We run rack servers and need a network card that a technician can change from the aisle.
It is a dual-port plug-in card for the OCP NIC 3.0 small form factor bay.

1. Volume is 20,000 a year. It is a mid-priced item, so cost matters, but not ahead of reliability.
2. Two 10 Gbit/s ports, each taking SFF-8432 transceivers or copper cables. A port must hold a 90 N cable pull.
3. The board is 76 x 115 mm, with an SFF-TA-1002 4C+ card edge. Keep 2.75 mm of each long edge free for the guides, up to 15 mm from the front edge.
4. Nothing may rise more than 11.5 mm above the board's top face or hang more than 2 mm below its underside, except whatever earths the card at the bay's mouth. The bay floor is bare metal.
5. The mouth is 72.5 mm wide, with the guide slots open to the front in its side walls, and 16.5 mm high, from 4.3 mm below the board's top face to 12.2 mm above it. The card must earth to all four sides.
6. The chassis has an M3 x 0.5 nut, 42 mm from the card's centreline (on the right, seen from the aisle) and 3.5 mm above the board's top face. The chassis face there lies 1.5 mm ahead of the board's front edge. The fastening must stay on the card and not scrape the chassis as the card slides.
7. Swapping is done with the chassis closed, by one hand, without tools. Allow 80 N for pushing in or pulling out.
8. Without cables, nothing may project more than 20 mm from the chassis face.
9. Power, with both transceivers, is at most 10 W. Fans send 0.7 l/s from the socket end toward the aisle, at 5 to 55 °C. Transceivers draw up to 1.5 W each, and ordinary ones are rated to 70 °C.
10. Mass is at most 120 g.
11. Plastics must be self-extinguishing (V0).

The designer's answer:

## What the bay leaves open

The bay fixes the board outline, card edge and height. My freedom lies in the ports, cooling, front end and fastening.

Three forces matter:

- **Hand:** 80 N in or out. I size the handle's path for 92 N.
- **Cable:** 90 N outward on one port, ending at a single M3 screw beside the card.
- **Fingers on the screw:** about 0.2 N·m, which clamps with 0.2/(0.2 x 0.003) = 330 N.

Heat is 4 W in the controller, 3 W in two transceivers and about 1 W elsewhere: 8 W.

## Choices that shape the card

| Question | Chosen | Alternative, and why it loses |
|---|---|---|
| Ports | side by side, 30 mm apart | stacked: two 9.45 mm cages need 18.9 mm, and there is 11.5 |
| Holding the card | sprung captive thumbscrew | internal lock: the chassis must be opened |
| Pulling it out | fixed pull tab | ejector lever: at 4:1, 6 mm of withdrawal needs a 24 mm sweep, plus a pivot; 80 N suits a direct pull |
| Holding the sink | four sprung push pins | screws with a backing plate: 0.8 mm plate and 1.6 mm nuts exceed the 2 mm below |
| Sink metal | aluminium, 26 g | copper: 87 g, taking the card to about 160 g |

## Cooling under an 11.5 mm ceiling

The sink is 50 x 50 x 8 mm with 21 fins along the airflow. It sits on a 0.5 mm pad squeezed by 0.1 mm, so its top is 10 mm above the board. The pin heads reach 11.2 mm.

Each pin spring gives about 1.0 N/mm x 6 mm = 6 N. The pins are centred on the controller, so 25 N presses evenly. Their barbs hang 1.5 mm below the board. A film bridging them would have only 0.5 mm for its thickness, sag and tolerances. So it lies flat, 0.25 mm thick, covers the wiring on the underside and lets the nylon barbs through four holes. Taped round its rim, it can lift over 0.5 mm capacitors.

## Catching a transceiver without tearing the cage

Each cage has a cover, a floor with a latch tongue, and a collar of earthing fingers. The mouth overhangs the board by 4.5 mm, giving the tongue's end room to bend down.

The tongue is 0.25 mm phosphor bronze. Bending it 0.95 mm over 9.2 mm gives 3 x 110,000 x 0.25 x 0.95/(2 x 9.2²) = 460 MPa, so the strip must be spring-hard. At 0.4 mm thick it would see 740 MPa.

A 90 N pull crosses two strips beside the triangular hole: 90/(2.2 x 0.25) = 164 MPa. The floor hooks round five of the cover's ten press-in feet, which carry the pull into the board. Two leaves at the back push out a freed transceiver.

## A thin front that carries every load

Without its ear, the faceplate is 71 mm wide, 14.6 mm high and 0.8 mm thick, in HC500LA, a cold-rolled sheet steel. It stops 11.2 mm above the board's top face and 1.8 mm below its underside. At the full 11.5 and 2.0 mm it could exceed both limits: bends 0.1 mm out and 0.02 mm of plating make 0.12 mm below, and a board 0.16 mm thinner than drawn makes that 0.28 mm above. Two M2 screws enter nuts soldered to the board. Their seats are raised to the board's underside, which keeps the heads within the 2 mm limit.

- **Push:** a heel on the tab side meets the board's edge. Alone it sees 92/(0.8 x 1.3) = 88 MPa.
- **Pull:** the tab is almost in line with one board screw. The force acts 6.2 mm above the board's underside and tips four lugs against it, 2.2 mm behind the screws. That puts 92 x 6.2/2.2 = 260 N in the nearer screw, or 125 MPa. The tab's own two screws sit 4.2 mm deep and shear its plastic at 92/(2 x π x 1.6 x 4.2) = 2.2 MPa.
- **Cable:** the other heel passes 90 N to the ear, 3.7 mm from the ferrule's edge. Bending is 90 x 3.7 x 6/(10.4 x 0.8²) = 300 MPa. The heel lies 4.15 mm below the screw's axis, so twist can add 3 x 90 x 4.15/(10.4 x 0.8²) = 170 MPa of shear: together √(300² + 3 x 170²) = 420 MPa. HC340LA would yield at 340; HC500LA holds to 500. A 0.7 mm plate would reach 550 MPa and yield even so.

Finger springs of 0.05 mm stainless foil stand 1.4 mm above and below the plate, where the gaps are 1.0 and 0.9 mm. Side leaves stand 1.2 mm out into a 0.75 mm gap.

## A screw that shows its state

A spring holds the thumbscrew out with its tip flush with the ear's rear face. It moves in 4.5 mm, against 1.6 N rising to 3.3 N. The head then lands on an aluminium ferrule, so clamping bypasses the plastic knob. The knob's lip under the ferrule's flange is the outer stop.

## Materials and processes for 20,000 a year

| Piece | Material | Process and what it asks |
|---|---|---|
| Board | FR4, 1.6 mm | etched, drilled, routed, reflowed; round inside corners |
| Cage cover, floor, collar | phosphor bronze, nickel-plated | progressive die; bends and slits, no deep drawing |
| Faceplate | HC500LA, nickel-plated | progressive die; one thickness, reliefs at bends |
| Finger and side springs | stainless 301 | progressive die; hard strip, simple bends |
| Heat sink | aluminium 6063-T6 | extruded, sawn, milled, drilled, black anodised; tapered, rounded fins |
| Pull tab | PC-ABS V0 | moulded; draft and a slide for the screw holes |
| Push pins | PA6 V0 | moulded; parted along the axis |
| Knob | PA6 V0 | moulded on the screw head; skirt rolled in hot |
| Thumbscrew | C10C steel, zinc-plated | cold headed, rolled thread; the smooth head needs a knurl to turn with the knob, which the model still lacks |
| Ferrule | aluminium 6061-T4 | turned; thin tail for flaring |
| Coil springs | stainless 304 | coiled; clear of solid length |
| Insulator | PC V0 film | steel-rule die |
| Thermal pad | filled acrylic rubber | steel-rule die |

The controller, port connectors, nuts, screws and rivets are bought.

## Order of assembly

1. Reflow the controller, connectors and nuts.
2. Join each cage's cover, floor and collar; press the cage into the board.
3. Lay on the pad and sink, then snap in the pins with their springs.
4. Stick on the insulator.
5. On the faceplate, flare in the ferrule, rivet the side springs and fit the sprung screw. Roll in the knob's skirt. Add the pull tab and clip on the finger springs.
6. Slide the faceplate over the cage mouths and drive two screws from below.

## Check against the brief

The pull tab's height, the push pins' tolerance, the screw head's knurl, the pricing, a trial of the faceplate's bends, the buyer's answer on transceiver heat, the board layout and the sums and tests left open below hold up its release.

| Need | Verdict |
|---|---|
| 1 Volume, cost | processes suit the volume; not costed, so the pieces must be priced before release |
| 2 Ports | cage fits SFF-8432, at 14 x 8.95 mm inside; 10 Gbit/s and 90 N to be tested; by calculation the ear, bent and twisted, holds 90 N at 420 of 500 MPa, provided that the faceplate's bends pass their trial |
| 3 Board and guides | met at nominal size: 76 x 115 mm; the card edge has the four 4C+ tabs, for 2 x 84 contacts; the film, 69.5 mm wide, leaves 3.25 mm a side, as one of 70.5 mm would leave exactly 2.75 mm, with nothing spare for placing it |
| 4 Height | met at nominal size only, because of the pull tab: its flange is at 11.3 mm, and a thin board and the play of its screws can make that 11.3 + 0.16 + 0.1 = 11.56 mm, so the tab must sit 0.3 mm lower, which is not in the model yet; the push pins' heads can reach 11.2 + 0.16 = 11.36 mm, so a tolerance must still be set that keeps their length, damp nylon's swelling included, within the last 0.14 mm; with its tolerances and plating the faceplate reaches at most 11.2 + 0.28 = 11.48 mm above and 1.8 + 0.12 = 1.92 mm below; the film lies flat on the board |
| 5 Earthing | contact on four sides met at nominal size, as the springs stand at least 0.4 mm higher than their gaps; radio leakage to be tested |
| 6 Fastening | met at nominal size: screw 42 mm out and 3.5 mm up, ear's rear face 1.5 mm ahead of the board; captive, tip flush when out |
| 7 Swap | no tools, one hand, chassis closed: met once the screw's head has its knurl, as the freed screw springs out by itself and the tab is pulled next, both from the aisle; 80 N to be tested: heel and screws hold by calculation, but bending at the screw seats is not worked out |
| 8 Projection | met: 16.7 of 20 mm, at the screw head |
| 9 Power | met by estimate: 8 of 10 W |
| 9 Temperature | missed: 70 °C transceivers of 1 W serve to about 45 °C inlet, those of 1.5 W to less; the controller's temperature at 55 °C is still to be worked out against its rating |
| 10 Mass | met: about 100 of 120 g |
| 11 V0 | met for the moulded parts and film; board laminate, connectors and thermal pad must be bought to V0 |

These weak spots stay open:

- **Transceiver heat:** the transceivers sit behind the sink in warmed air. I estimate a 1 W unit at 25 K over the inlet, so 55 °C needs 85 °C parts or copper cables. A 1.5 W unit runs hotter still. Will the buyer accept those limits above 45 °C, and for 1.5 W units a cooler inlet, still to be measured?
- **Vents:** eighteen 2 mm holes give at most 57 mm². The full 0.7 l/s would pass at 12 m/s and cost roughly 230 Pa. Whether the fans deliver that must be tested; at full flow the air warms by 8/(1.1 x 0.7) = 10 K.
- **Lower corners:** about 15 mm around each has no spring contact, because the screw seats are there. The leakage test must cover them.
- **Ear:** it holds one 90 N cable pull, and has nothing for two at once. HC500LA may crack in the faceplate's bends, of 0.65 mm inside radius, which must be tried; wider ones are not in the model.
- **Board layout:** the inner planes, 12 V converters, clock, memory and decoupling are still to be laid out.

design.py (build123d, millimetres) builds the pieces and their assembly, and ends with product, the parts list, where each made piece names the folder of its shop programs. Its other words: bodies: what moves as one, the first standing still; joins: how the copies of a body hold; joints: a tree, each at 0 in the pose drawn; stops: copies that meet at the end of a range; springs: their two ends; order: each copy with the way it comes from, and how far; show: about six seconds of the product at work; stands: false if it is held, hung or bolted down; mounted: what a wall, door or bench holds; part_of: the larger machine; limbs: a latch, tab or flap that bends as part of its piece; yearly: how many are made in a year; spec: the ratings, loads, sizes and flows of such a product; tools: tool points with their payload; tolerances: datums, sizes and fits that matter, by piece.

FILE: design.py
"""Dual-port SFP+ network card, OCP NIC 3.0 small form factor, with pull tab and captive thumbscrew."""
from math import cos, degrees, radians, sin, tan

from build123d import *


# Board, OCP NIC 3.0 SFF. On the card, y runs from the finger tips and z from the board's top face.
BOARD_W, BOARD_L, BOARD_T = 76, 115, 1.6
# Card edge, SFF-TA-1002 4C+: each tab's from, to and fingers a side. Across the three keys the end fingers lie 4.4, 4 and 4.9 apart.
TABS = [(-31.7, -21.8, 14), (-19.5, -1.2, 28), (0.7, 10.6, 14), (13.4, 31.7, 28)]
FINGER_PITCH, KEY_DEPTH, BEVEL_L, BEVEL_ANGLE = 0.6, 7, 0.7, 30
BEVEL_H = BEVEL_L * tan(radians(BEVEL_ANGLE))
PRONG_W, PRONG_L, PRONG_BEVEL = 3.4, 6, (1.6, 2.8)
GUIDE_W, NOTCH_Y, NOTCH_W = 2.75, 31.4, 3.6
NUT_X, NUT_Y, NUT_HOLE, NUT_H = 32.5, 109.6, 3.1, 0.6
FILM_W, FILM_T, FILM_HOLE = 69.5, 0.25, 5  # 0.5 a side to spare beside the guides
FILM_YS = (6.3, 106)

# Heat sink and what holds it
SINK_W, SINK_H, SINK_BASE, SINK_Y = 50, 8, 1.5, 37
FINS, FIN_ROOT, FIN_TIP = 21, 1.1, 0.8
CHIP_W, CHIP_H, CHIP_Y, LID_W = 25, 1.6, 35, 23  # midway between the pins; its wide lid keeps the sink from rocking
PAD_T, PAD_SQUEEZE = 0.5, 0.1
SINK_Z = CHIP_H + PAD_T - PAD_SQUEEZE
PINS = [(x, CHIP_Y - SINK_Y + y) for x in (-19, 19) for y in (-18, 18)]  # from the sink's middle
PIN_D, PIN_HOLE, PIN_GUIDE_D, SINK_HOLE, POCKET_D = 3, 3.2, 3.7, 4, 7.2
PIN_HEAD_D, PIN_HEAD_H, PIN_HEAD_Z = 6.4, 1.2, 10
BARB_D, BARB_W, BARB_L, SPLIT_W, SPLIT_L = 3.8, 2.2, 1.5, 1.3, 7
PIN_SPRING = dict(wire=0.5, outer=5.6, active_coils=4, free_length=12.5, fitted_length=PIN_HEAD_Z - SINK_Z - SINK_BASE)

# SFP cages, SFF-8432: 14 x 8.95 inside, 48.8 long. y runs from the mouth.
PORT_XS, MOUTH_Y = (-15, 15), 119.5
PORT_W, PORT_H, CAGE_L, CAGE_T, CAGE_R, CAGE_Z = 14, 8.95, 48.8, 0.25, 0.5, 0.55
CAGE_HALF, CAGE_TOP = PORT_W / 2 + CAGE_T, CAGE_Z + PORT_H + 2 * CAGE_T
CAGE_WALL_X, CAGE_BACK_Y = CAGE_HALF - CAGE_T / 2, CAGE_T / 2 - CAGE_L
CAGE_VENT_D, CAGE_VENT_X, CAGE_VENT_Y, CAGE_VENT_PITCH = 2, 4, -43.7, 9
FEET = {1: (7.1, 17.1, 27.1, 37.1), -1: (2.1, 12.1, 22.1, 32.1)}  # INF-8074 holes of each side, from the back wall
BACK_FEET, FOOT_W, FOOT_L, FOOT_HOLE = (-4.8, 4.8), 1.2, 1.55, 1.05
FOOT_TIP, FOOT_NECK, EYE_L, EYE_W, EYE_Z = 0.5, 0.9, 1.6, 0.4, -0.4  # the eye runs on to where the foot is narrower than its hole
FLOOR_YS, FLOOR_WALL_Z, SHOULDER_W = (-33.4, -8), 4.8, 1.8
CATCH_YS, CATCH_Z, CATCH_W, CATCH_L, BACK_CATCH_Y = (-11.5, -17, -26.5), 2.5, 1.4, 1.2, -40.5
DENT_W, DENT_Z = 2.8, 6.8
TONGUE_W, TONGUE_ROOT, TONGUE_GAP, TONGUE_RISE = 5.6, -11.5, 6.4, 0.3  # it rises to follow the transceiver through its play
LATCH_Y, LATCH_HOLE, POST_H = -2.3, 3.4, 0.65  # takes the SFF-8432 post, 2.65 x 2.6 x 0.65
LATCH_SWING = degrees((TONGUE_RISE + POST_H) / (LATCH_Y - TONGUE_ROOT))
MODULE_END, CARD_Z = -47.5, CAGE_Z + CAGE_T + 2.75  # SFF-8432: a transceiver's rear when it is pushed right home, and the middle of its card
REAR_R = 0.75  # bends along the strip's grain
KICK_X, KICK_L, KICK_ANGLE, KICK_SWING = 5.6, 5.6, 17.5, 6.8  # a latched transceiver bends each kick-out leaf 0.7, as far as the strip springs back
KICK_ZS, KICK_TIP_ZS = (3.2, 8.8), (6.7, 7.3)  # the roots are taller, so that the two push with about 10 N
FOIL_T, FOIL_R, SLIT = 0.05, 0.4, 0.3  # strip of all finger springs
COLLAR_BAND, COLLAR_L, COLLAR_PITCH, COLLAR_PRELOAD = 1.2, 6.6, 2.65, 0.35
SIDE_GAP, LIP_GAP, SILL_GAP = 0.65, 0.4, 0.35  # from a cage to the faceplate

# Faceplate. y runs from the board's front edge.
PLATE_T, PLATE_R, RELIEF = 0.8, 0.65, 0.8
PLATE_HALF, PLATE_FRONT, PLATE_BACK = 35.5, PLATE_T + PLATE_R, -11.6
PLATE_TOP, PLATE_BOTTOM = CAGE_TOP + LIP_GAP + PLATE_T, -3.4  # 0.3 and 0.2 inside the height limits, for tolerances and plating
WALL_ZS, WALL_GAP, WALL_LEAD = (0.2, 9.7), 0.05, 0.8  # the walls clear a board of 1.57 +-0.13, and lead it in
DOUBLE_WALL = 2 * PLATE_T + WALL_GAP
VENT_D, VENT_XS, VENT_Z, VENT_PITCH = 2, (-29.6, -25.5, -4.1, 0, 4.1, 25.5), 3.9, 4  # the top row keeps a thickness from the bend
OPENING_W, LIP_ROOT, LIP_END = 2 * (CAGE_HALF + SIDE_GAP), -1.6, 4
SEAT_X, SEAT_FLAT, SEAT_HOLE, HEEL_H = 28.4, 5.9, 2.2, 1.3
LUG_XS, LUG_Y, LUG_W = (-19.2, -9.6, 9.6, 19.2), -7.6, 3
EMI_PITCH, EMI_RISE, EMI_SLIT_L, TOP_FINGERS, BOTTOM_FINGERS = 4.8, 1.7, 5.6, 13, 11
WINDOW_Y, WINDOW_L, WINDOW_W = -5, 2.4, 5.1
RIVET_Y, RIVET_Z, RIVET_D, RIVET_HOLE = -8.4, 5.3, 2, 2.1
SIDE_SPRING_W, SIDE_RISE, SIDE_WINDOW_L = 5.4, 1.3, 4.2

# Pull tab
TAB_X, TAB_Z, TAB_L, TAB_W, TAB_ROOT_H, TAB_H, TAB_STEP = 31.9, 4.6, 13.6, 4.3, 10, 11.4, 7.4
TAB_FLANGE, TAB_SCREW_ZS = (6.8, 1.7, 13.4), (-2.2, 2.2)
PILOT_D, PILOT_L = 1.3, 5

# Thumbscrew, M3 x 0.5 into the chassis. Lengths run from the ear's front face.
EAR_X, EAR_Y, EAR_Z, EAR_R, EAR_HOLE, EAR_SINK = -42, 2.3, 3.5, 5, 5.4, 6.2
FERRULE_D, FERRULE_L, FERRULE_BORE, TAIL_D, TAIL_BORE = 6.4, 8.2, 5, 5.3, 4.5
FLANGE_D, FLANGE_L, LEDGE, LEDGE_BORE = 7.2, 0.7, 1, 3.5
KNOB_D, KNOB_L, KNOB_RIBS, RIB_H = 9.6, 9, 24, 0.35
KNOB_BORE, KNOB_LIP_D, KNOB_LIP_L, ROOF_GAP = 7.55, 6.65, 0.8, 0.3
THREAD, THREAD_PITCH, THREAD_L, STROKE, HEAD_D, HEAD_H = 3, 0.5, 8, 4.5, 5.6, 3.2
SHOULDER_D, SHOULDER_H = 6.6, 0.9
RECESS = (3.4, 0.8, 1.6)  # cross: span, arm, depth
HEAD_AT, KNOB_AT = FERRULE_L + STROKE, FERRULE_L - FLANGE_L - KNOB_LIP_L
SCREW_L = HEAD_AT + PLATE_T
SCREW_SPRING = dict(wire=0.4, outer=4.6, active_coils=8, free_length=16, fitted_length=HEAD_AT - LEDGE)

ON_BASE = (Align.CENTER, Align.CENTER, Align.MIN)
UNDER_TOP = (Align.CENTER, Align.CENTER, Align.MAX)


def bent(plane, points, t, r, start, end):
    """Sheet whose middle runs through points, from start to end off the plane. A point's third number is its own inside radius."""
    with BuildLine() as middle:
        here = Vector(points[0])
        for point, after in zip(points[1:], points[2:]):
            corner, radius = Vector(point[:2]), (*point, r)[2] + t / 2
            way_in, way_out = (corner - here).normalized(), (Vector(after[:2]) - corner).normalized()
            setback = radius * (way_out - way_in).length / (way_out + way_in).length
            straight = Line(here, corner - way_in * setback)
            here = corner + way_out * setback
            TangentArc(straight @ 1, here, tangent=way_in)
        Line(here, points[-1])
    with BuildPart() as sheet:
        with BuildSketch(plane.offset(start)):
            trace(middle.edges(), line_width=t)
        extrude(amount=end - start, dir=plane.z_dir)
    return sheet.part


def cut_box(xs, ys, zs):
    """Cuts the room between two x, two y and two z out of the piece in hand."""
    with Locations(tuple(sum(v) / 2 for v in (xs, ys, zs))):
        Box(*(abs(b - a) for a, b in (xs, ys, zs)), mode=Mode.SUBTRACT)


def about(middle, width):
    return middle - width / 2, middle + width / 2


def turned(profile):
    """A round body about z from (diameter, z) corners."""
    with BuildPart() as body:
        with BuildSketch(Plane.XZ):
            Polygon([(d / 2, z) for d, z in profile], align=None)
        revolve(axis=Axis.Z)
    return body.part


def cross_recess(z, span, arm, depth):
    with Locations((0, 0, z)):
        Box(span, arm, depth, align=UNDER_TOP, mode=Mode.SUBTRACT)
        Box(arm, span, depth, align=UNDER_TOP, mode=Mode.SUBTRACT)


def row(count, pitch):
    return [(i - (count - 1) / 2) * pitch for i in range(count)]


def cage_feet():
    return [(side * CAGE_WALL_X, CAGE_BACK_Y + y) for side, ys in FEET.items() for y in ys] + [(x, CAGE_BACK_Y) for x in BACK_FEET]


# Port connector, SFF-8071: 20 contacts at 0.8, pegs 9.6 apart, slot for a card of 1.0
SOCKET_Y, PEG_XS, PEG_HOLE = MOUTH_Y + CAGE_BACK_Y + 6.2, (-4.8, 4.8), 1.55
SPARE_YS, SPARE_HOLE = (4.6, 9.6, 14.3), 0.95  # INF-8074 holes that this cage leaves empty


def board_outline():
    half = BOARD_W / 2
    with BuildSketch() as outline:
        side = [(half - PRONG_W, PRONG_L), (half - PRONG_W, 0.9), (half - PRONG_W + 0.9, 0),
                (half - PRONG_BEVEL[0], 0), (half, PRONG_BEVEL[1]), (half, BOARD_L)]
        tabs = [p for a, b, _ in TABS for p in ((a, PRONG_L), (a, 0.5), (a + 0.5, 0), (b - 0.5, 0), (b, 0.5), (b, PRONG_L))]
        Polygon(tabs + side + [(-x, y) for x, y in reversed(side)], align=None)
        fillet([v for v in outline.vertices() if abs(v.Y - PRONG_L) < 0.01 and abs(v.X) > TABS[-1][1] - 1], 1)
        for (_, a, _), (b, _, _) in zip(TABS, TABS[1:]):  # key slots
            with Locations(((a + b) / 2, 0)):
                SlotOverall(2 * KEY_DEPTH, b - a, rotation=90, mode=Mode.SUBTRACT)
        with Locations((-half, NOTCH_Y), (half, NOTCH_Y)):  # for a bay's internal lock
            RectangleRounded(2 * GUIDE_W, NOTCH_W, 0.8, mode=Mode.SUBTRACT)
    return outline.sketch


def make_board():
    with BuildPart() as board:
        extrude(board_outline(), amount=BOARD_T)
        with BuildSketch(Plane.YZ):  # the tabs' lead-in, on both faces
            Polygon((0, 0), (BEVEL_L, 0), (0, BEVEL_H), align=None)
            Polygon((0, BOARD_T - BEVEL_H), (BEVEL_L, BOARD_T), (0, BOARD_T), align=None)
        extrude(amount=TABS[-1][1], both=True, mode=Mode.SUBTRACT)
        with Locations([(x, SINK_Y + y) for x, y in PINS]):
            Hole(PIN_HOLE / 2)
        with Locations((-NUT_X, NUT_Y), (NUT_X, NUT_Y)):
            Hole(NUT_HOLE / 2)
        for port in PORT_XS:
            with Locations([(port + x, MOUTH_Y + y) for x, y in cage_feet()]):
                Hole(FOOT_HOLE / 2)
            with Locations([(port + side * CAGE_WALL_X, MOUTH_Y + CAGE_BACK_Y + y) for side in FEET for y in SPARE_YS]):
                Hole(SPARE_HOLE / 2)
            with Locations([(port + x, SOCKET_Y) for x in PEG_XS]):
                Hole(PEG_HOLE / 2)
    return board.part


def sink_section():
    pitch = (SINK_W - FIN_ROOT) / (FINS - 1)
    with BuildSketch() as section:
        Rectangle(SINK_W, SINK_BASE, align=(Align.CENTER, Align.MIN))
        with GridLocations(pitch, 0, FINS, 1):
            Polygon((-FIN_ROOT / 2, SINK_BASE), (FIN_ROOT / 2, SINK_BASE), (FIN_TIP / 2, SINK_H), (-FIN_TIP / 2, SINK_H), align=None)
        fillet(section.vertices().group_by(Axis.Y)[1].sort_by(Axis.X)[1:-1] + section.vertices().group_by(Axis.Y)[2], 0.35)
    return section.sketch


def make_heat_sink():
    with BuildPart() as sink:
        with BuildSketch(Plane.XZ):
            add(sink_section())
        extrude(amount=SINK_W / 2, both=True)
        with Locations([(x, y, SINK_H) for x, y in PINS]):
            CounterBoreHole(SINK_HOLE / 2, POCKET_D / 2, SINK_H - SINK_BASE)
    return sink.part


def make_thermal_pad():
    with BuildPart() as pad:
        with BuildSketch():
            RectangleRounded(LID_W, LID_W, 1)
        extrude(amount=PAD_T)
    return pad.part


def make_push_pin():
    step, hook = SINK_Z - PIN_HEAD_Z, -PIN_HEAD_Z - BOARD_T
    tip = hook - BARB_L
    with BuildPart() as pin:
        add(turned([(0, PIN_HEAD_H), (PIN_HEAD_D, PIN_HEAD_H - 0.1), (PIN_HEAD_D, 0), (PIN_GUIDE_D, 0), (PIN_GUIDE_D, step),
                    (PIN_D, step - 0.5), (PIN_D, hook), (BARB_D, hook), (BARB_D, hook - 0.3), (PIN_D - 0.5, tip), (0, tip)]))
        fillet(pin.edges().filter_by(GeomType.CIRCLE).sort_by(Axis.Z)[-1], 0.4)
        for side in (-1, 1):  # flats where the barb cannot close
            cut_box((side * BARB_W / 2, side * BARB_D), (-BARB_D, BARB_D), (tip, hook))
        with BuildSketch(Plane.YZ):  # the split lets the barb close
            with Locations((0, tip)):
                SlotOverall(2 * SPLIT_L, SPLIT_W, rotation=90)
        extrude(amount=BARB_D, both=True, mode=Mode.SUBTRACT)
    return pin.part


def coil(wire, outer, fitted_length, **_):
    with BuildPart() as spring:
        Cylinder(outer / 2, fitted_length, align=ON_BASE)
        Hole(outer / 2 - wire)
    return spring.part


def make_pin_spring():
    return coil(**PIN_SPRING)


def make_screw_spring():
    return coil(**SCREW_SPRING)


def lance(place, width):
    """Frees a tab in the cage wall that lies in the place's yz plane, and leans it toward the place's +x."""
    with Locations(place):
        with Locations((0, 0, -SLIT)):
            Box(2 * CAGE_T, width + 2 * SLIT + 0.1, CATCH_L + 2 * SLIT + 0.1, align=ON_BASE, mode=Mode.SUBTRACT)
    add(place * bent(Plane.XZ, [(0, -0.5), (0, 0.2), (0.5, CATCH_L)], CAGE_T, CAGE_R, *about(0, width)))


def kick_leaf():
    """The end of the cage's +x wall, folded in along the back wall to push a freed transceiver out. It tapers, and passes over the connector."""
    y, way = MODULE_END - REAR_R - CAGE_T / 2, Vector(-1, 0).rotate(Axis.Z, -KICK_ANGLE)
    tip = Vector(KICK_X, y) + way * KICK_L
    with BuildPart() as leaf:
        add(bent(Plane.XY, [(CAGE_WALL_X, MODULE_END + 1), (CAGE_WALL_X, y), (KICK_X, y), (tip.X, tip.Y)], CAGE_T, REAR_R, *KICK_ZS))
        with BuildSketch(Plane(tip, way, way.cross(Vector(0, 0, 1)))):
            for root_z, tip_z in zip(KICK_ZS, KICK_TIP_ZS):
                Polygon((0.3 - KICK_L, root_z), (0, root_z), (0, tip_z), align=None)
        extrude(amount=CAGE_T, both=True, mode=Mode.SUBTRACT)
    return leaf.part


def make_cage_cover():
    top, corner = CAGE_TOP - CAGE_T / 2, CAGE_T + CAGE_R
    hem = CAGE_Z + corner
    with BuildPart() as foot:  # needle eye under a shoulder
        with BuildSketch(Plane.YZ):
            edge = [(FOOT_TIP / 2, -FOOT_L), (FOOT_W / 2, -FOOT_L / 2), (FOOT_W / 2, EYE_Z), (FOOT_NECK / 2, 0), (SHOULDER_W / 2, 0), (SHOULDER_W / 2, hem)]
            Polygon(edge + [(-y, z) for y, z in reversed(edge)], align=None)
            with Locations((0, EYE_Z)):
                SlotOverall(EYE_L, EYE_W, rotation=90, mode=Mode.SUBTRACT)
        extrude(amount=CAGE_T / 2, both=True)
    with BuildPart() as cover:
        add(bent(Plane.XZ, [(-CAGE_WALL_X, 0), (-CAGE_WALL_X, top), (CAGE_WALL_X, top), (CAGE_WALL_X, 0)], CAGE_T, CAGE_R, 0, -MODULE_END))
        add(bent(Plane.YZ, [(MODULE_END, top), (CAGE_BACK_Y, top), (CAGE_BACK_Y, 0)], CAGE_T, REAR_R, corner - CAGE_HALF, CAGE_HALF - corner))
        with Locations((0, CAGE_BACK_Y)):  # below its bend the back wall has the full width
            Box(2 * CAGE_HALF, CAGE_T, CAGE_TOP - CAGE_T - REAR_R - SLIT, align=ON_BASE)
        add(kick_leaf())
        mirror(kick_leaf(), about=Plane.YZ)
        cut_box((-CAGE_HALF, CAGE_HALF), (FLOOR_YS[0] - 0.2, 0), (0, hem))  # the floor passes under the walls
        with Locations([Location((x, y, 0), 90 * (y == CAGE_BACK_Y)) for x, y in cage_feet()]):
            add(foot.part)
        with Locations([(x, CAGE_VENT_Y + i * CAGE_VENT_PITCH / 2, top) for i in range(7) for x in ((0,) if i % 2 else (-CAGE_VENT_X, CAGE_VENT_X))]):
            Hole(CAGE_VENT_D / 2)
        for side in FEET:
            for y in (*CATCH_YS, BACK_CATCH_Y):
                lance(Location((side * CAGE_WALL_X, y, CATCH_Z), 90 - 90 * side), CATCH_W)
        with BuildSketch(Plane.XZ.offset(-CAGE_BACK_Y)):
            with Locations((0, DENT_Z)):
                SlotOverall(DENT_W, 0.5)
        extrude(amount=CAGE_T / 2, both=True, mode=Mode.SUBTRACT)
    return cover.part


def make_cage_floor():
    x, z = CAGE_HALF + CAGE_T / 2, CAGE_Z + CAGE_T / 2
    with BuildPart() as floor:
        add(bent(Plane.XZ, [(-x, FLOOR_WALL_Z), (-x, z), (x, z), (x, FLOOR_WALL_Z)], CAGE_T, CAGE_R, -FLOOR_YS[1], -FLOOR_YS[0]))
        with Locations((0, FLOOR_YS[1] / 2, z)):
            Box(PORT_W - 2 * CAGE_R, -FLOOR_YS[1], CAGE_T)
        cut_box(about(0, TONGUE_GAP), (TONGUE_ROOT, 0), (0, FLOOR_WALL_Z))
        tongue = [(TONGUE_ROOT, z), (TONGUE_ROOT + 1, z), (LATCH_Y + 1, z + TONGUE_RISE), (LATCH_Y + 2, z + TONGUE_RISE - 0.7)]
        add(bent(Plane.YZ, tongue, CAGE_T, CAGE_R, *about(0, TONGUE_W)))
        with BuildSketch():  # the transceiver's post drops into this hole
            Polygon((0, LATCH_Y - LATCH_HOLE), (LATCH_HOLE / 2, LATCH_Y), (-LATCH_HOLE / 2, LATCH_Y), align=None)
        extrude(amount=FLOOR_WALL_Z, mode=Mode.SUBTRACT)
        for y in CATCH_YS:  # windows for the cover's catches
            cut_box((-PORT_W, PORT_W), about(y, CATCH_W + 0.5), (CATCH_Z - 0.1, CATCH_Z + CATCH_L + 0.15))
        for foot_x, foot_y in cage_feet():  # the cover's feet pass through the bends and take a cable's pull
            cut_box(about(foot_x, 1.4), about(foot_y, SHOULDER_W + 0.15), (0, CAGE_Z + CAGE_T + CAGE_R + 0.1))
    return floor.part


def collar_finger(gap):
    """An arched finger whose crest stands higher than the gap to the faceplate. The band is z = 0."""
    crest = BOARD_L + PLATE_FRONT - MOUTH_Y - 0.2
    return bent(Plane.YZ, [(-COLLAR_BAND, 0), (-COLLAR_BAND - 0.4, 0), (crest, gap + COLLAR_PRELOAD + FOIL_T, 2), (-COLLAR_L, 0.1)],
                FOIL_T, FOIL_R, *about(0, COLLAR_PITCH - SLIT))

def make_cage_collar():
    x, low, high = CAGE_HALF + FOIL_T / 2, CAGE_Z - FOIL_T / 2, CAGE_TOP + FOIL_T / 2
    with BuildPart() as collar:
        add(bent(Plane.XZ, [(-TONGUE_GAP / 2, low), (-x, low), (-x, high), (x, high), (x, low), (TONGUE_GAP / 2, low)],
                 FOIL_T, CAGE_R + CAGE_T, 0, COLLAR_BAND))
        with Locations([(u, 0, high) for u in row(5, COLLAR_PITCH)]):
            add(collar_finger(LIP_GAP))
        for side in (-1, 1):
            with Locations([Location((side * x, 0, (low + high) / 2 + u), (0, 90 * side, 0)) for u in row(3, COLLAR_PITCH)]):
                add(collar_finger(SIDE_GAP))
            with Locations(Location((side * 2 * COLLAR_PITCH, 0, low), (0, 180, 0))):  # low enough to clear the board's edge
                add(collar_finger(SILL_GAP))
    return collar.part

def make_faceplate():
    t, r = PLATE_T, PLATE_R
    front, top, bottom, wall = PLATE_FRONT - t / 2, PLATE_TOP - t / 2, PLATE_BOTTOM + t / 2, PLATE_HALF - t / 2
    inner, seat = wall - t - WALL_GAP, -BOARD_T - t / 2
    edge = inner - t / 2 - r
    with BuildPart() as ear:
        add(bent(Plane.XY, [(-PLATE_HALF, front), (-PLATE_HALF - 0.4, front), (-PLATE_HALF - 1.9, EAR_Y - t / 2), (EAR_X - EAR_R, EAR_Y - t / 2)],
                 t, r, EAR_Z - EAR_R, WALL_ZS[1]))
        with BuildSketch(Plane.XZ) as outline:
            Polygon((0, EAR_Z - EAR_R), (0, WALL_ZS[1]), (EAR_X + 4.2, WALL_ZS[1]), (EAR_X + 2.8, EAR_Z + EAR_R),
                    (EAR_X - EAR_R, EAR_Z + EAR_R), (EAR_X - EAR_R, EAR_Z - EAR_R), align=None)
            fillet(outline.vertices().group_by(Axis.X)[1], 1.5)
            fillet(outline.vertices().group_by(Axis.X)[0], EAR_R - 0.5)
        extrude(amount=EAR_R, both=True, mode=Mode.INTERSECT)
        with Locations(Location((EAR_X, EAR_Y - t, EAR_Z), (90, 0, 0))):
            CounterSinkHole(EAR_HOLE / 2, EAR_SINK / 2, counter_sink_angle=90)
    ramp, screw_y = seat - bottom, NUT_Y - BOARD_L
    seat_back, seat_front = about(screw_y, SEAT_FLAT)
    with BuildPart() as plate:
        add(bent(Plane.YZ, [(PLATE_BACK, top), (front, top), (front, bottom), (PLATE_BACK, bottom)], t, r, -PLATE_HALF, PLATE_HALF))
        for side in (-1, 1):  # each screw's seat is raised between two ramps; its inner end is slit instead of drawn
            cut_box((side * (SEAT_X - RELIEF / 2), side * PLATE_HALF), (PLATE_BACK, -RELIEF), about(bottom, t))
            add(bent(Plane.YZ, [(0, bottom), (seat_front + ramp, bottom), (seat_front, seat), (seat_back, seat), (seat_back - ramp, bottom), (PLATE_BACK, bottom)],
                     t, r, *sorted((side * SEAT_X, side * PLATE_HALF))))
        fillet(plate.edges().filter_by(Axis.Z).filter_by(lambda e: abs(e.center().X) > PLATE_HALF - 0.1).group_by(Axis.Y)[0].sort_by(Axis.Z)[:2], 1.2)
        with BuildSketch(Plane.XY.offset(PLATE_BOTTOM)):
            with Locations([(side * (SEAT_X - RELIEF / 2), PLATE_BACK) for side in (-1, 1)]):
                SlotCenterToCenter(-2 * (PLATE_BACK + RELIEF), RELIEF, rotation=90)
            with Locations((NUT_X, screw_y)):  # this hole sets the plate sideways
                Circle(SEAT_HOLE / 2)
            with Locations((-NUT_X, screw_y)):
                SlotCenterToCenter(0.5, SEAT_HOLE)
        extrude(amount=ramp + t, mode=Mode.SUBTRACT)
        add(ear.part)
        # Pull tab side: a wall folds back from the front, and a tab folds down inside it.
        cut_box((edge, PLATE_HALF), (PLATE_BACK, PLATE_FRONT), (WALL_ZS[1], PLATE_TOP))
        cut_box((edge, PLATE_HALF), (0, PLATE_FRONT), (-HEEL_H, PLATE_TOP))
        add(bent(Plane.XY, [(edge - 1, front), (wall, front), (wall, PLATE_BACK - 0.4)], t, r, -HEEL_H, WALL_ZS[1]))
        with BuildSketch(Plane.XZ):
            with Locations((PLATE_HALF, -HEEL_H - RELIEF / 2)):
                SlotCenterToCenter(2 * (t + r), RELIEF)
        extrude(amount=-PLATE_FRONT, mode=Mode.SUBTRACT)
        cut_box(about(wall, t), (PLATE_BACK - 1, 0), (-HEEL_H, WALL_ZS[0]))  # its heel leads a push on the tab into the board's edge
        add(bent(Plane.XZ, [(edge - 1, top), (inner, top), (inner, NUT_H + 0.3)], t, r, RELIEF - WINDOW_Y, -PLATE_BACK))
        # Thumbscrew side: a wall folds down from the top.
        cut_box((-PLATE_HALF, t + r - PLATE_HALF), (PLATE_BACK, PLATE_FRONT), (WALL_ZS[1], PLATE_TOP))
        add(bent(Plane.XZ, [(-edge, top), (-wall, top), (-wall, WALL_ZS[0])], t, r, 0.2, -PLATE_BACK))
        add(bent(Plane.XY, [(-wall, PLATE_BACK + 1), (-wall, PLATE_BACK - r - t / 2), (-edge, PLATE_BACK - r - t / 2)],
                 t, r, WALL_ZS[0] + WALL_LEAD, WALL_ZS[1] - RELIEF))
        with BuildSketch(Plane.YZ.offset(-PLATE_HALF)):  # its heel props the front against the board's edge when a cable pulls
            Polygon((-1, WALL_ZS[0]), (0, WALL_ZS[0]), (0, -HEEL_H), (r - WALL_GAP, -HEEL_H), (r - WALL_GAP, WALL_ZS[1]), (-1, WALL_ZS[1]), align=None)
        extrude(amount=t)
        for x in (-wall, wall):
            chamfer(plate.edges().filter_by(Axis.X).sort_by_distance((x, PLATE_BACK, WALL_ZS[0]))[0], WALL_LEAD - 0.1)
        cut_box((-PLATE_HALF, PLATE_HALF), (WINDOW_Y, WINDOW_Y + SIDE_WINDOW_L), about(RIVET_Z, SIDE_SPRING_W + 0.4))
        with Locations(Location((0, RIVET_Y, RIVET_Z), (0, 90, 0))):
            Hole(RIVET_HOLE / 2)
        with BuildSketch(Plane.XZ.offset(-LIP_ROOT)):
            with Locations([(x, CAGE_Z - SILL_GAP) for x in PORT_XS]):
                RectangleRounded(OPENING_W, 2 * PLATE_TOP, 1, align=(Align.CENTER, Align.MIN))
                Rectangle(TONGUE_GAP, 1.2)  # room for the latch
        extrude(amount=LIP_ROOT - PLATE_FRONT, mode=Mode.SUBTRACT)
        with Locations([(x, (LIP_ROOT + LIP_END) / 2, top) for x in PORT_XS]):  # each port's lip runs straight on between reliefs
            Box(OPENING_W - 2 * RELIEF, LIP_END - LIP_ROOT, t)
        fillet(plate.edges().filter_by(Axis.Z).group_by(Axis.Y)[-1], 1)
        for x in LUG_XS:  # a pull on the tab tilts these lugs against the board
            cut_box(about(x, LUG_W + 2 * RELIEF), (LUG_Y - 2, LUG_Y + 1.7), about(bottom, t))
            add(bent(Plane.YZ, [(LUG_Y + 1.7, bottom), (LUG_Y, bottom), (LUG_Y, -BOARD_T)], t, r, *about(x, LUG_W)))
        for z, fingers in ((top, TOP_FINGERS), (bottom, BOTTOM_FINGERS)):  # windows for the springs' hooks
            with BuildSketch(Plane.XY.offset(z)):
                with Locations([(x, WINDOW_Y + WINDOW_L / 2) for x in row(fingers, EMI_PITCH)[::2]]):
                    RectangleRounded(WINDOW_W, WINDOW_L, 0.35)
            extrude(amount=t, both=True, mode=Mode.SUBTRACT)
        with BuildSketch(Plane.XZ.offset(-front)):
            with Locations([(x, VENT_Z + z) for x in VENT_XS for z in row(3, VENT_PITCH)]):
                Circle(VENT_D / 2)
            with Locations([(TAB_X, TAB_Z + z) for z in TAB_SCREW_ZS]):
                Circle(0.9)
        extrude(amount=t, both=True, mode=Mode.SUBTRACT)
    return plate.part


def finger_strip(fingers):
    """Arched fingers that pinch the plate's back edge; every other one hooks flat under a window's edge. The plate's face is z = 0."""
    under, back, width = -PLATE_T - FOIL_T / 2, PLATE_BACK - 0.7, fingers * EMI_PITCH - SLIT
    crest, knee = Vector((PLATE_BACK + WINDOW_Y) / 2, EMI_RISE), Vector(WINDOW_Y + 0.5, -0.05)
    band_end = knee + (crest - knee) * 0.2
    arch = [(PLATE_BACK + 1, under + 0.2), (back, under), (back, 0.2), (crest.X, crest.Y, 4), (band_end.X, band_end.Y)]
    hook = bent(Plane.YZ, [arch[-1], (knee.X, knee.Y), (knee.X, under - FOIL_T, 0.25), (WINDOW_Y - 0.4, under)], FOIL_T, FOIL_R, *about(0, EMI_PITCH - SLIT))
    with BuildPart() as strip:
        add(bent(Plane.YZ, arch, FOIL_T, FOIL_R, *about(0, width)))
        with Locations([(x, back) for x in row(fingers - 1, EMI_PITCH)]):
            Box(SLIT, 2 * EMI_SLIT_L, 2 * EMI_RISE, mode=Mode.SUBTRACT)
        with Locations([(x, 0) for x in row(fingers, EMI_PITCH)[::2]]):
            add(hook)
    return strip.part


def make_top_spring():
    return finger_strip(TOP_FINGERS)


def make_bottom_spring():
    return finger_strip(BOTTOM_FINGERS)


def side_spring(wall):
    """A leaf that lies on the wall's inner face, x = 0, and bulges out through its window. The rivet is at the origin."""
    x, window = -FOIL_T / 2, WINDOW_Y - RIVET_Y
    with BuildPart() as leaf:
        add(bent(Plane.XY, [(x, -2.6), (x, window + 0.2), (wall, window + 0.6), (wall + SIDE_RISE, window + 3.1), (wall - 0.3, window + 3.9)],
                 FOIL_T, FOIL_R, *about(0, SIDE_SPRING_W)))
        with Locations(Rot(0, 90, 0)):
            Hole(RIVET_HOLE / 2)
    return leaf.part


def make_left_spring():
    return side_spring(PLATE_T)


def make_right_spring():
    return side_spring(DOUBLE_WALL)


def make_pull_tab():
    width, thick, height = TAB_FLANGE
    with BuildPart() as tab:
        with BuildSketch(Plane.YZ) as stem:
            with BuildLine():
                ThreePointArc((-0.5, TAB_ROOT_H / 2), (TAB_L * 0.6, TAB_H / 2), (TAB_L + 0.5, TAB_H / 2))
                mirror(about=Plane.XZ)
                Line((-0.5, -TAB_ROOT_H / 2), (-0.5, TAB_ROOT_H / 2))
                Line((TAB_L + 0.5, -TAB_H / 2), (TAB_L + 0.5, TAB_H / 2))
            make_face()
        extrude(amount=TAB_W / 2, taper=0.6)
        with BuildSketch(Plane.YZ):
            with Locations((TAB_L + thick / 2, 0)):
                RectangleRounded(thick, height, 0.5)
        extrude(amount=width / 2, taper=1)
        fillet(tab.faces().sort_by(Axis.X)[-1].edges(), 0.35)
        fillet(tab.edges().filter_by(lambda e: abs(e.center().Y - TAB_L) < 0.1 and abs(abs(e.center().Z) - TAB_H / 2) < 0.1), 0.4)  # the stem blends into the flange
        for start, end, depth, rim in ((1, TAB_STEP + 1.5, 0.4, 1), (TAB_STEP, TAB_L - 0.2, 1.5, 0.9)):  # a stepped pocket: shallow over the screws, deep for the finger tips
            with BuildSketch(Plane.YZ.offset(TAB_W / 2)) as pocket:
                add(offset(stem.sketch_local, -rim, mode=Mode.PRIVATE))
                with Locations(((start + end) / 2, 0)):
                    Rectangle(end - start, TAB_H, mode=Mode.INTERSECT)
                fillet(pocket.vertices(), 0.8)
            extrude(amount=-depth, taper=5, mode=Mode.SUBTRACT)
            fillet(tab.edges(Select.LAST).group_by(Axis.X)[0], min(0.6, depth * 0.75))
        mirror(about=Plane.YZ)
        split(bisect_by=Plane.XZ, keep=Keep.BOTTOM)  # a flat seat on the faceplate
        with Locations([Location((0, 0, z), (90, 0, 0)) for z in TAB_SCREW_ZS]):
            Hole(PILOT_D / 2, PILOT_L)
    return tab.part


def ferrule_body(tail):
    """The ferrule with the corners of its tail, from the bore round to the outside."""
    return turned([(TAIL_D, 0), (FERRULE_D, 0), (FERRULE_D, FERRULE_L - FLANGE_L), (FLANGE_D, FERRULE_L - FLANGE_L), (FLANGE_D, FERRULE_L),
                   (FERRULE_BORE, FERRULE_L), (FERRULE_BORE, LEDGE), (LEDGE_BORE, LEDGE), (LEDGE_BORE, 0), (TAIL_BORE, 0), *tail])


def make_ferrule():
    flare = (EAR_SINK - TAIL_D) / 2
    return ferrule_body([(TAIL_BORE, flare - PLATE_T), (TAIL_BORE + 2 * flare, -PLATE_T), (EAR_SINK, -PLATE_T), (TAIL_D, flare - PLATE_T)])


def make_thumbscrew():
    with BuildPart() as screw:
        add(turned([(0, -SCREW_L), (THREAD - 0.8, -SCREW_L), (THREAD, 0.4 - SCREW_L), (THREAD, 0), (SHOULDER_D, 0), (SHOULDER_D, SHOULDER_H),
                    (HEAD_D, SHOULDER_H), (HEAD_D, HEAD_H - 0.2), (HEAD_D - 1, HEAD_H), (0, HEAD_H)]))
        cross_recess(HEAD_H, *RECESS)
    return screw.part


def knob_body(skirt):
    """The ribbed knob with the corners of its skirt, from the bore round to the outside."""
    root, roof = KNOB_D - 2 * RIB_H, HEAD_AT - KNOB_AT
    with BuildPart() as knob:
        with BuildSketch():
            angles = [radians(180 * i / KNOB_RIBS) for i in range(2 * KNOB_RIBS)]
            Polygon([((KNOB_D, root)[i % 2] / 2 * cos(a), (KNOB_D, root)[i % 2] / 2 * sin(a)) for i, a in enumerate(angles)], align=None)
        extrude(amount=KNOB_L, taper=0.6)
        add(turned([(0, 0), *skirt, (KNOB_BORE - 0.1, roof + ROOF_GAP), (SHOULDER_D, roof + ROOF_GAP), (SHOULDER_D, roof + SHOULDER_H),
                    (HEAD_D, roof + SHOULDER_H), (HEAD_D, KNOB_L), (0, KNOB_L)]), mode=Mode.SUBTRACT)
    return knob.part


def make_knob():
    return knob_body([(KNOB_LIP_D, 0), (KNOB_LIP_D, KNOB_LIP_L), (KNOB_BORE, KNOB_LIP_L)])


def make_insulator():
    with BuildPart() as film:
        with Locations((0, sum(FILM_YS) / 2, -BOARD_T)):
            Box(FILM_W, FILM_YS[1] - FILM_YS[0], FILM_T, align=UNDER_TOP)
        with Locations([(x, SINK_Y + y, -BOARD_T) for x, y in PINS]):  # for the push pins' barbs
            Hole(FILM_HOLE / 2)
    return film.part


def make_controller():
    with BuildPart() as chip:
        Box(CHIP_W, CHIP_W, CHIP_H - 0.5, align=ON_BASE)
        Box(LID_W, LID_W, CHIP_H, align=ON_BASE)
    return chip.part


def make_port_connector():
    with BuildPart() as socket:
        Box(11.2, 9, 5.4, align=ON_BASE)
        cut_box(about(0, 9.4), (-2.2, 5), about(CARD_Z, 1.2))
        chamfer(socket.faces().sort_by(Axis.Y)[-1].inner_wires()[0].edges(), 0.6)
        with Locations([(x, 0) for x in PEG_XS]):
            Cylinder(PEG_HOLE / 2 - 0.05, 1, align=UNDER_TOP)
    return socket.part


def make_board_nut():
    return turned([(2, NUT_H), (3.4, NUT_H), (3.4, 0.3), (4, 0.3), (4, 0), (NUT_HOLE - 0.1, 0), (NUT_HOLE - 0.1, 0.1 - BOARD_T), (2, 0.1 - BOARD_T)])


def pan_screw(d, length, head_d, head_h):
    with BuildPart() as screw:
        Cylinder(head_d / 2, head_h, align=ON_BASE)
        fillet(screw.edges().sort_by(Axis.Z)[-1], head_h / 2)
        Cylinder(d / 2, length, align=UNDER_TOP)
        cross_recess(head_h, d, d / 4, head_h * 0.7)
    return screw.part


def make_board_screw():
    return pan_screw(2, 3, 3.8, 1)


def make_tab_screw():
    return pan_screw(1.6, 5, 3, 1)


def rivet(grip):
    return turned([(1.2, 0.25), (3.6, 0.25), (3.8, 0), (RIVET_D, 0), (RIVET_D, -grip), (3.4, -grip), (3, -grip - 0.5), (1.2, -grip - 0.5)])


def make_long_rivet():
    return rivet(DOUBLE_WALL + FOIL_T)


def make_short_rivet():
    return rivet(PLATE_T + FOIL_T)


LIFT = EMI_RISE - 0.25 - PLATE_BOTTOM
CARD = Location((0, 0, LIFT))
PLATE = CARD * Location((0, BOARD_L, 0))
EAR = PLATE * Location((EAR_X, EAR_Y, EAR_Z), (-90, 0, 0))
CAGES = [CARD * Location((x, MOUTH_Y, 0)) for x in PORT_XS]

if __name__ == "__main__":
    cover, floor, collar, socket = make_cage_cover(), make_cage_floor(), make_cage_collar(), make_port_connector()
    pin, pin_spring = make_push_pin(), make_pin_spring()
    nut, board_screw, tab_screw = make_board_nut(), make_board_screw(), make_tab_screw()
    assembly = Compound(children=[
        CARD * Location((0, 0, -BOARD_T)) * make_board(),  # Board-1
        CARD * Location((0, CHIP_Y, 0)) * make_controller(),  # Controller-1
        *[CARD * Location((x, SOCKET_Y, 0)) * socket for x in PORT_XS],  # Port connector
        *[CARD * Location((x, NUT_Y, 0)) * nut for x in (-NUT_X, NUT_X)],  # Board nut
        *[place * cover for place in CAGES],  # Cage cover
        *[place * floor for place in CAGES],  # Cage floor
        *[place * collar for place in CAGES],  # Cage collar
        CARD * Location((0, CHIP_Y, CHIP_H)) * make_thermal_pad(),  # Thermal pad-1
        CARD * Location((0, SINK_Y, SINK_Z)) * make_heat_sink(),  # Heat sink-1
        *[CARD * Location((x, SINK_Y + y, SINK_Z + SINK_BASE)) * pin_spring for x, y in PINS],  # Pin spring
        *[CARD * Location((x, SINK_Y + y, PIN_HEAD_Z)) * pin for x, y in PINS],  # Push pin
        CARD * make_insulator(),  # Insulator-1
        PLATE * make_faceplate(),  # Faceplate-1
        PLATE * Location((0, 0, PLATE_TOP)) * make_top_spring(),  # Top spring-1
        PLATE * Location((0, 0, PLATE_BOTTOM), (0, 180, 0)) * make_bottom_spring(),  # Bottom spring-1
        PLATE * Location((PLATE_T - PLATE_HALF, RIVET_Y, RIVET_Z), (0, 180, 0)) * make_left_spring(),  # Left spring-1
        PLATE * Location((PLATE_HALF - DOUBLE_WALL, RIVET_Y, RIVET_Z)) * make_right_spring(),  # Right spring-1
        PLATE * Location((-PLATE_HALF, RIVET_Y, RIVET_Z), (0, -90, 0)) * make_short_rivet(),  # Short rivet-1
        PLATE * Location((PLATE_HALF, RIVET_Y, RIVET_Z), (0, 90, 0)) * make_long_rivet(),  # Long rivet-1
        PLATE * Location((TAB_X, PLATE_FRONT, TAB_Z)) * make_pull_tab(),  # Pull tab-1
        *[PLATE * Location((TAB_X, PLATE_FRONT - PLATE_T, TAB_Z + z), (90, 0, 0)) * tab_screw for z in TAB_SCREW_ZS],  # Tab screw
        *[CARD * Location((x, NUT_Y, -BOARD_T - PLATE_T), (180, 0, 0)) * board_screw for x in (-NUT_X, NUT_X)],  # Board screw
        EAR * make_ferrule(),  # Ferrule-1
        EAR * Location((0, 0, LEDGE)) * make_screw_spring(),  # Screw spring-1
        EAR * Location((0, 0, HEAD_AT)) * make_thumbscrew(),  # Thumbscrew-1
        EAR * Location((0, 0, KNOB_AT)) * make_knob(),  # Knob-1
    ])


def on_screw(length):
    return list((EAR * Location((0, 0, length))).position)


def made(folder, material, finish, **more):
    return {"folder": folder, "material": material, "finish": finish, **more}


def thread(male, d, pitch, start, end):
    return [{"male": male, "d": d, "pitch": pitch, "from": [0, 0, start], "to": [0, 0, end]}]


def copies(name, count):
    return [f"{name}-{i + 1}" for i in range(count)]


def put(names, way, travel=20):
    return {"put": names, "from": way, "travel": travel}


def latch_limb(i, x):
    return {"of": f"Cage floor-{i}", "box": [[-TONGUE_W / 2 - 0.2, TONGUE_ROOT, -1], [TONGUE_W / 2 + 0.2, 0, 2]],
            "at": [x, MOUTH_Y + TONGUE_ROOT, LIFT + CAGE_Z + CAGE_T / 2], "axis": LEFT, "range": [0, LATCH_SWING]}


def kick_limb(i, x, side):
    root = side * (PORT_W / 2 - REAR_R)
    return {"of": f"Cage cover-{i}", "box": [[min(root, 0), CAGE_T - CAGE_L + 0.02, KICK_ZS[0] - 0.1], [max(root, 0), MODULE_END + 1.5, KICK_ZS[1] + 0.1]],
            "at": [x + root, MOUTH_Y + MODULE_END - REAR_R, LIFT + CAGE_TOP / 2], "axis": [0, 0, side], "range": [0, KICK_SWING]}


def clip_on(name, z, axis):
    """A finger strip is pushed over the plate's back edge, and swung down until its hooks snap in."""
    return {**put([name], BACK), "turn": {"at": [0, BOARD_L + PLATE_BACK + 1, LIFT + z], "axis": axis, "angle": 16}}


UP, DOWN, FRONT, BACK, LEFT, RIGHT = [0, 0, 1], [0, 0, -1], [0, 1, 0], [0, -1, 0], [-1, 0, 0], [1, 0, 0]
SPRING_STRIP, CAGE_STRIP, BRIGHT = "stainless spring steel 301", "phosphor bronze", "stainless steel"
LATCHES = {f"port latch {i}": latch_limb(i, x) for i, x in enumerate(PORT_XS, 1)}
KICKS = {f"kick-out {i}{hand}": kick_limb(i, x, side) for i, x in enumerate(PORT_XS, 1) for hand, side in (("L", -1), ("R", 1))}
TAB_END = [TAB_X, BOARD_L + PLATE_FRONT + TAB_L + TAB_FLANGE[1], LIFT + TAB_Z]
product = {
    "name": "OCP NIC 3.0 dual-port SFP+ network card",
    "yearly": 20000,
    "part_of": "server",
    "stands": False,
    "mounted": ["Board-1"],  # in the bay's guides and socket; the thumbscrew also clamps the ear to the chassis

    "pieces": {
        "Board": made("board", "FR4", "#23242c plastic"),
        "Heat sink": made("heat_sink", "aluminium 6063-T6", "black anodised"),
        "Thermal pad": made("thermal_pad", "rubber", "grey rubber"),  # self-adhesive, ceramic-filled acrylic rubber
        "Push pin": made("push_pin", "PA6 V0", "black plastic"),
        "Pin spring": made("pin_spring", "stainless steel 304", BRIGHT),
        "Cage cover": made("cage_cover", CAGE_STRIP, "nickel"),
        "Cage floor": made("cage_floor", CAGE_STRIP, "nickel"),
        "Cage collar": made("cage_collar", CAGE_STRIP, "nickel", flexible=True),
        "Faceplate": made("faceplate", "cold-rolled steel HC500LA", "nickel"),
        "Top spring": made("top_spring", SPRING_STRIP, BRIGHT, flexible=True),
        "Bottom spring": made("bottom_spring", SPRING_STRIP, BRIGHT, flexible=True),
        "Left spring": made("left_spring", SPRING_STRIP, BRIGHT, flexible=True),
        "Right spring": made("right_spring", SPRING_STRIP, BRIGHT, flexible=True),
        "Pull tab": made("pull_tab", "PC-ABS V0", "black plastic"),
        "Ferrule": made("ferrule", "aluminium 6061-T4", "aluminium", set=True),
        "Thumbscrew": made("thumbscrew", "cold-heading steel C10C", "zinc steel", threads=thread(True, THREAD, THREAD_PITCH, -SCREW_L, THREAD_L - SCREW_L)),
        "Knob": made("knob", "PA6 V0", "black plastic", set=True),
        "Screw spring": made("screw_spring", "stainless steel 304", BRIGHT),
        "Insulator": made("insulator", "PC V0", "#3a3d46 plastic", flexible=True),
        "Controller": {"bought": "dual 10 GbE controller IC, FCBGA-576 25 x 25, 4 W", "finish": "dark green plastic", "grams": 3},
        "Port connector": {"bought": "SFP+ connector SFF-8071, 20 contacts", "finish": "black plastic", "material": "LCP", "grams": 0.8},
        "Board nut": {"bought": "solder nut M2", "finish": "tin", "material": "steel", "grams": 0.1, "threads": thread(False, 2, 0.4, NUT_H, 0.1 - BOARD_T)},
        "Board screw": {"bought": "low pan head screw M2x3, thread lock", "finish": "nickel", "material": "steel", "grams": 0.15,
                        "threads": thread(True, 2, 0.4, 0, -3)},
        "Tab screw": {"bought": "thread-forming screw for plastics 1.6x5", "finish": "nickel", "material": "steel", "grams": 0.1,
                      "threads": thread(True, 1.6, -0.6, 0, -5)},
        "Short rivet": {"bought": "flat head tubular rivet 2x2.5", "finish": "nickel", "material": "steel"},
        "Long rivet": {"bought": "flat head tubular rivet 2x3", "finish": "nickel", "material": "steel"},
    },
    "bodies": {"card": ["Board-1"], "screw": ["Thumbscrew-1", "Knob-1"]},
    "joins": [
        *[[name, "Board-1", "solder"] for name in ["Controller-1", *copies("Port connector", 2), *copies("Board nut", 2)]],
        *[[f"Cage cover-{i}", "Board-1", "press"] for i in (1, 2)],  # needle eyes close in plated holes
        *[[f"Cage floor-{i}", f"Cage cover-{i}", "snap"] for i in (1, 2)],
        *[[f"Cage collar-{i}", f"Cage {shell}-{i}", "weld"] for i in (1, 2) for shell in ("cover", "floor")],  # laser spots from outside
        *[[name, "Board-1", "snap"] for name in copies("Push pin", 4)],
        ["Thermal pad-1", "Controller-1", "glue"],  # by its own tack, and the sink presses it
        ["Insulator-1", "Board-1", "glue"],  # adhesive tape round its rim
        ["Top spring-1", "Faceplate-1", "snap"],
        ["Bottom spring-1", "Faceplate-1", "snap"],
        ["Short rivet-1", "Faceplate-1", "stake"],
        ["Long rivet-1", "Faceplate-1", "stake"],
        ["Ferrule-1", "Faceplate-1", "stake"],
        ["Knob-1", "Thumbscrew-1", "overmould"],
    ],
    # The screw slides freely until it meets the server's M3 nut, and then follows that thread
    "joints": [{"name": "thumbscrew", "type": "turn-slide", "on": "card", "moves": "screw", "at": on_screw(0), "axis": BACK, "range": [0, STROKE]}],
    "stops": [{"joint": "thumbscrew.slide", "at": 0, "between": ["Knob-1", "Ferrule-1"]},
              {"joint": "thumbscrew.slide", "at": STROKE, "between": ["Thumbscrew-1", "Ferrule-1"]}],
    "springs": [{"copy": "Screw spring-1", "from": ["card", on_screw(LEDGE)], "to": ["screw", on_screw(HEAD_AT)]}],
    "limbs": [{"name": name, **limb} for name, limb in {**LATCHES, **KICKS}.items()],
    "order": [
        {"put": ["Board-1"]},
        put(["Controller-1", *copies("Port connector", 2), *copies("Board nut", 2)], UP),
        *[step for i in (1, 2) for step in (
            {"group": f"cage {i}", "steps": [{"put": [f"Cage cover-{i}"]}, put([f"Cage floor-{i}"], DOWN), put([f"Cage collar-{i}"], FRONT)]},
            put([f"@cage {i}"], UP))],
        put(["Thermal pad-1"], UP), put(["Heat sink-1"], UP), put(copies("Pin spring", 4), UP), put(copies("Push pin", 4), UP),
        put(["Insulator-1"], DOWN),
        {"group": "faceplate", "steps": [
            {"put": ["Faceplate-1"]}, put(["Ferrule-1"], FRONT), put(["Left spring-1"], RIGHT), put(["Right spring-1"], LEFT),
            put(["Short rivet-1"], LEFT), put(["Long rivet-1"], RIGHT), put(["Screw spring-1"], FRONT),
            # The knob is moulded on the head, and its skirt is rolled in once it is on the ferrule
            {"group": "screw", "steps": [{"put": ["Thumbscrew-1"]}, put(["Knob-1"], FRONT)]}, put(["@screw"], FRONT),
            put(["Pull tab-1"], FRONT), put(copies("Tab screw", 2), BACK),
            clip_on("Top spring-1", PLATE_TOP - PLATE_T, RIGHT), clip_on("Bottom spring-1", PLATE_BOTTOM + PLATE_T, LEFT)]},
        put(["@faceplate"], FRONT, 25),
        put(copies("Board screw", 2), DOWN),
    ],
    "show": [{"move": {"thumbscrew.slide": STROKE - 6 * THREAD_PITCH}, "seconds": 0.8},
             {"move": {"thumbscrew.slide": STROKE, "thumbscrew.turn": 6 * 360}, "seconds": 2},
             {"move": {**dict.fromkeys(LATCHES, LATCH_SWING), **dict.fromkeys(KICKS, KICK_SWING)}, "seconds": 0.6},
             {"move": dict.fromkeys(LATCHES, 0), "seconds": 0.4},
             {"light": True, "seconds": 2},
             {"move": dict.fromkeys(LATCHES, LATCH_SWING), "seconds": 0.4},
             {"move": dict.fromkeys([*LATCHES, *KICKS], 0), "seconds": 0.4}],
    "tolerances": {
        "Board": {"datums": [[0, SINK_Y, 0], [NUT_X, NUT_Y, BOARD_T / 2], [-NUT_X, NUT_Y, BOARD_T / 2]],
                  "features": [{"at": [port + x, MOUTH_Y + y, BOARD_T / 2], "size": [-0.05, 0.05], "position": 0.1} for port in PORT_XS for x, y in cage_feet()]
                  + [{"at": [x, SINK_Y + y, BOARD_T / 2], "size": [-0.05, 0.05]} for x, y in PINS]
                  + [{"at": [x, PRONG_L / 2, BOARD_T / 2], "place": 0.1} for a, b, _ in TABS for x in (a, b)]},
        "Faceplate": {"datums": [[NUT_X - 2.5, NUT_Y - BOARD_L, -BOARD_T],
                                 *[[x, NUT_Y - BOARD_L + y, -BOARD_T - PLATE_T / 2] for x, y in ((NUT_X, 0), (-NUT_X, SEAT_HOLE / 2))]],
                      "features": [{"at": [EAR_X, EAR_Y - 0.1, EAR_Z], "size": "H11", "position": 0.4},
                                   *[{"at": [TAB_X, PLATE_FRONT - PLATE_T / 2, TAB_Z + z], "size": "H12", "position": 0.15} for z in TAB_SCREW_ZS],
                                   *[{"at": [x + PLATE_T / 2, RIVET_Y, RIVET_Z], "size": "H12"} for x in (-PLATE_HALF, PLATE_HALF - PLATE_T)],
                                   *[{"at": [x, LUG_Y, -BOARD_T], "place": 0.1} for x in LUG_XS],
                                   *[{"at": [0, RIVET_Y, z], "place": 0.1} for z in (PLATE_TOP, PLATE_BOTTOM)],
                                   *[{"at": [side * (PLATE_HALF - PLATE_T / 2), RIVET_Y, WALL_ZS[0]], "place": 0.1} for side in (-1, 1)]]},
        "Cage cover": {"features": [{"at": [side * PORT_W / 2, -CAGE_L / 2, PORT_H - 2], "place": 0.1} for side in FEET]},
        "Heat sink": {"general": "ISO 2768-mK", "datums": [[0, 0, 0]],
                      "features": [{"at": [x, y, SINK_BASE / 2], "size": "H12", "position": 0.1} for x, y in PINS]},
        "Pull tab": {"datums": [[TAB_W / 4, 0, 0], *[[0, PILOT_L / 2, z] for z in TAB_SCREW_ZS]],
                     "features": [{"at": [0, PILOT_L / 2, z], "size": [0, 0.1], "position": 0.15} for z in TAB_SCREW_ZS]},
        "Ferrule": {"general": "ISO 2768-mK", "datums": [[FERRULE_D / 2 - 0.2, 0, 0], [FERRULE_D / 2, 0, FERRULE_L / 2]],
                    "features": [{"at": [d / 2, 0, z], "size": "h10"} for d, z in ((FERRULE_D, FERRULE_L / 2), (FLANGE_D, FERRULE_L - FLANGE_L / 2))]},
        "Knob": {"datums": [[KNOB_BORE / 2, 0, 0], [0, 0, KNOB_LIP_L / 2]], "features": [{"at": [0, 0, KNOB_LIP_L / 2], "size": [-0.1, 0.1]}]},
    },
    "spec": {
        "mates": [["Board-1", "OCP NIC"], ["Cage cover-1", "SFP cage"], ["Thumbscrew-1", "M3"]],
        "swap": {"pull": FRONT, "grip": "Pull tab-1", "release": "thumbscrew", "tools": False, "undo": ["Thumbscrew-1"]},
        # 0.67 l/s. Behind the sink a 1 W transceiver runs about 25 K over the inlet: 70 C optics serve to 45 C, 85 C optics and copper cables to 55 C.
        "air": {"in": BACK, "watts": 8, "rise": 10},
        "volts": 12, "watts": 8, "grams": 100, "ambient": 55, "celsius": [5, 55],
        "loads": [*[{"on": "Pull tab-1", "newtons": 92, "way": way, "at": TAB_END} for way in (BACK, FRONT)],
                  # A cable's pull: the tongue, with 165 MPa beside its hole, passes it on at its root.
                  {"on": "Cage floor-1", "newtons": 90, "way": FRONT, "at": [PORT_XS[0], MOUTH_Y + TONGUE_ROOT - 1, LIFT + CAGE_Z + CAGE_T / 2]}],
    },
}
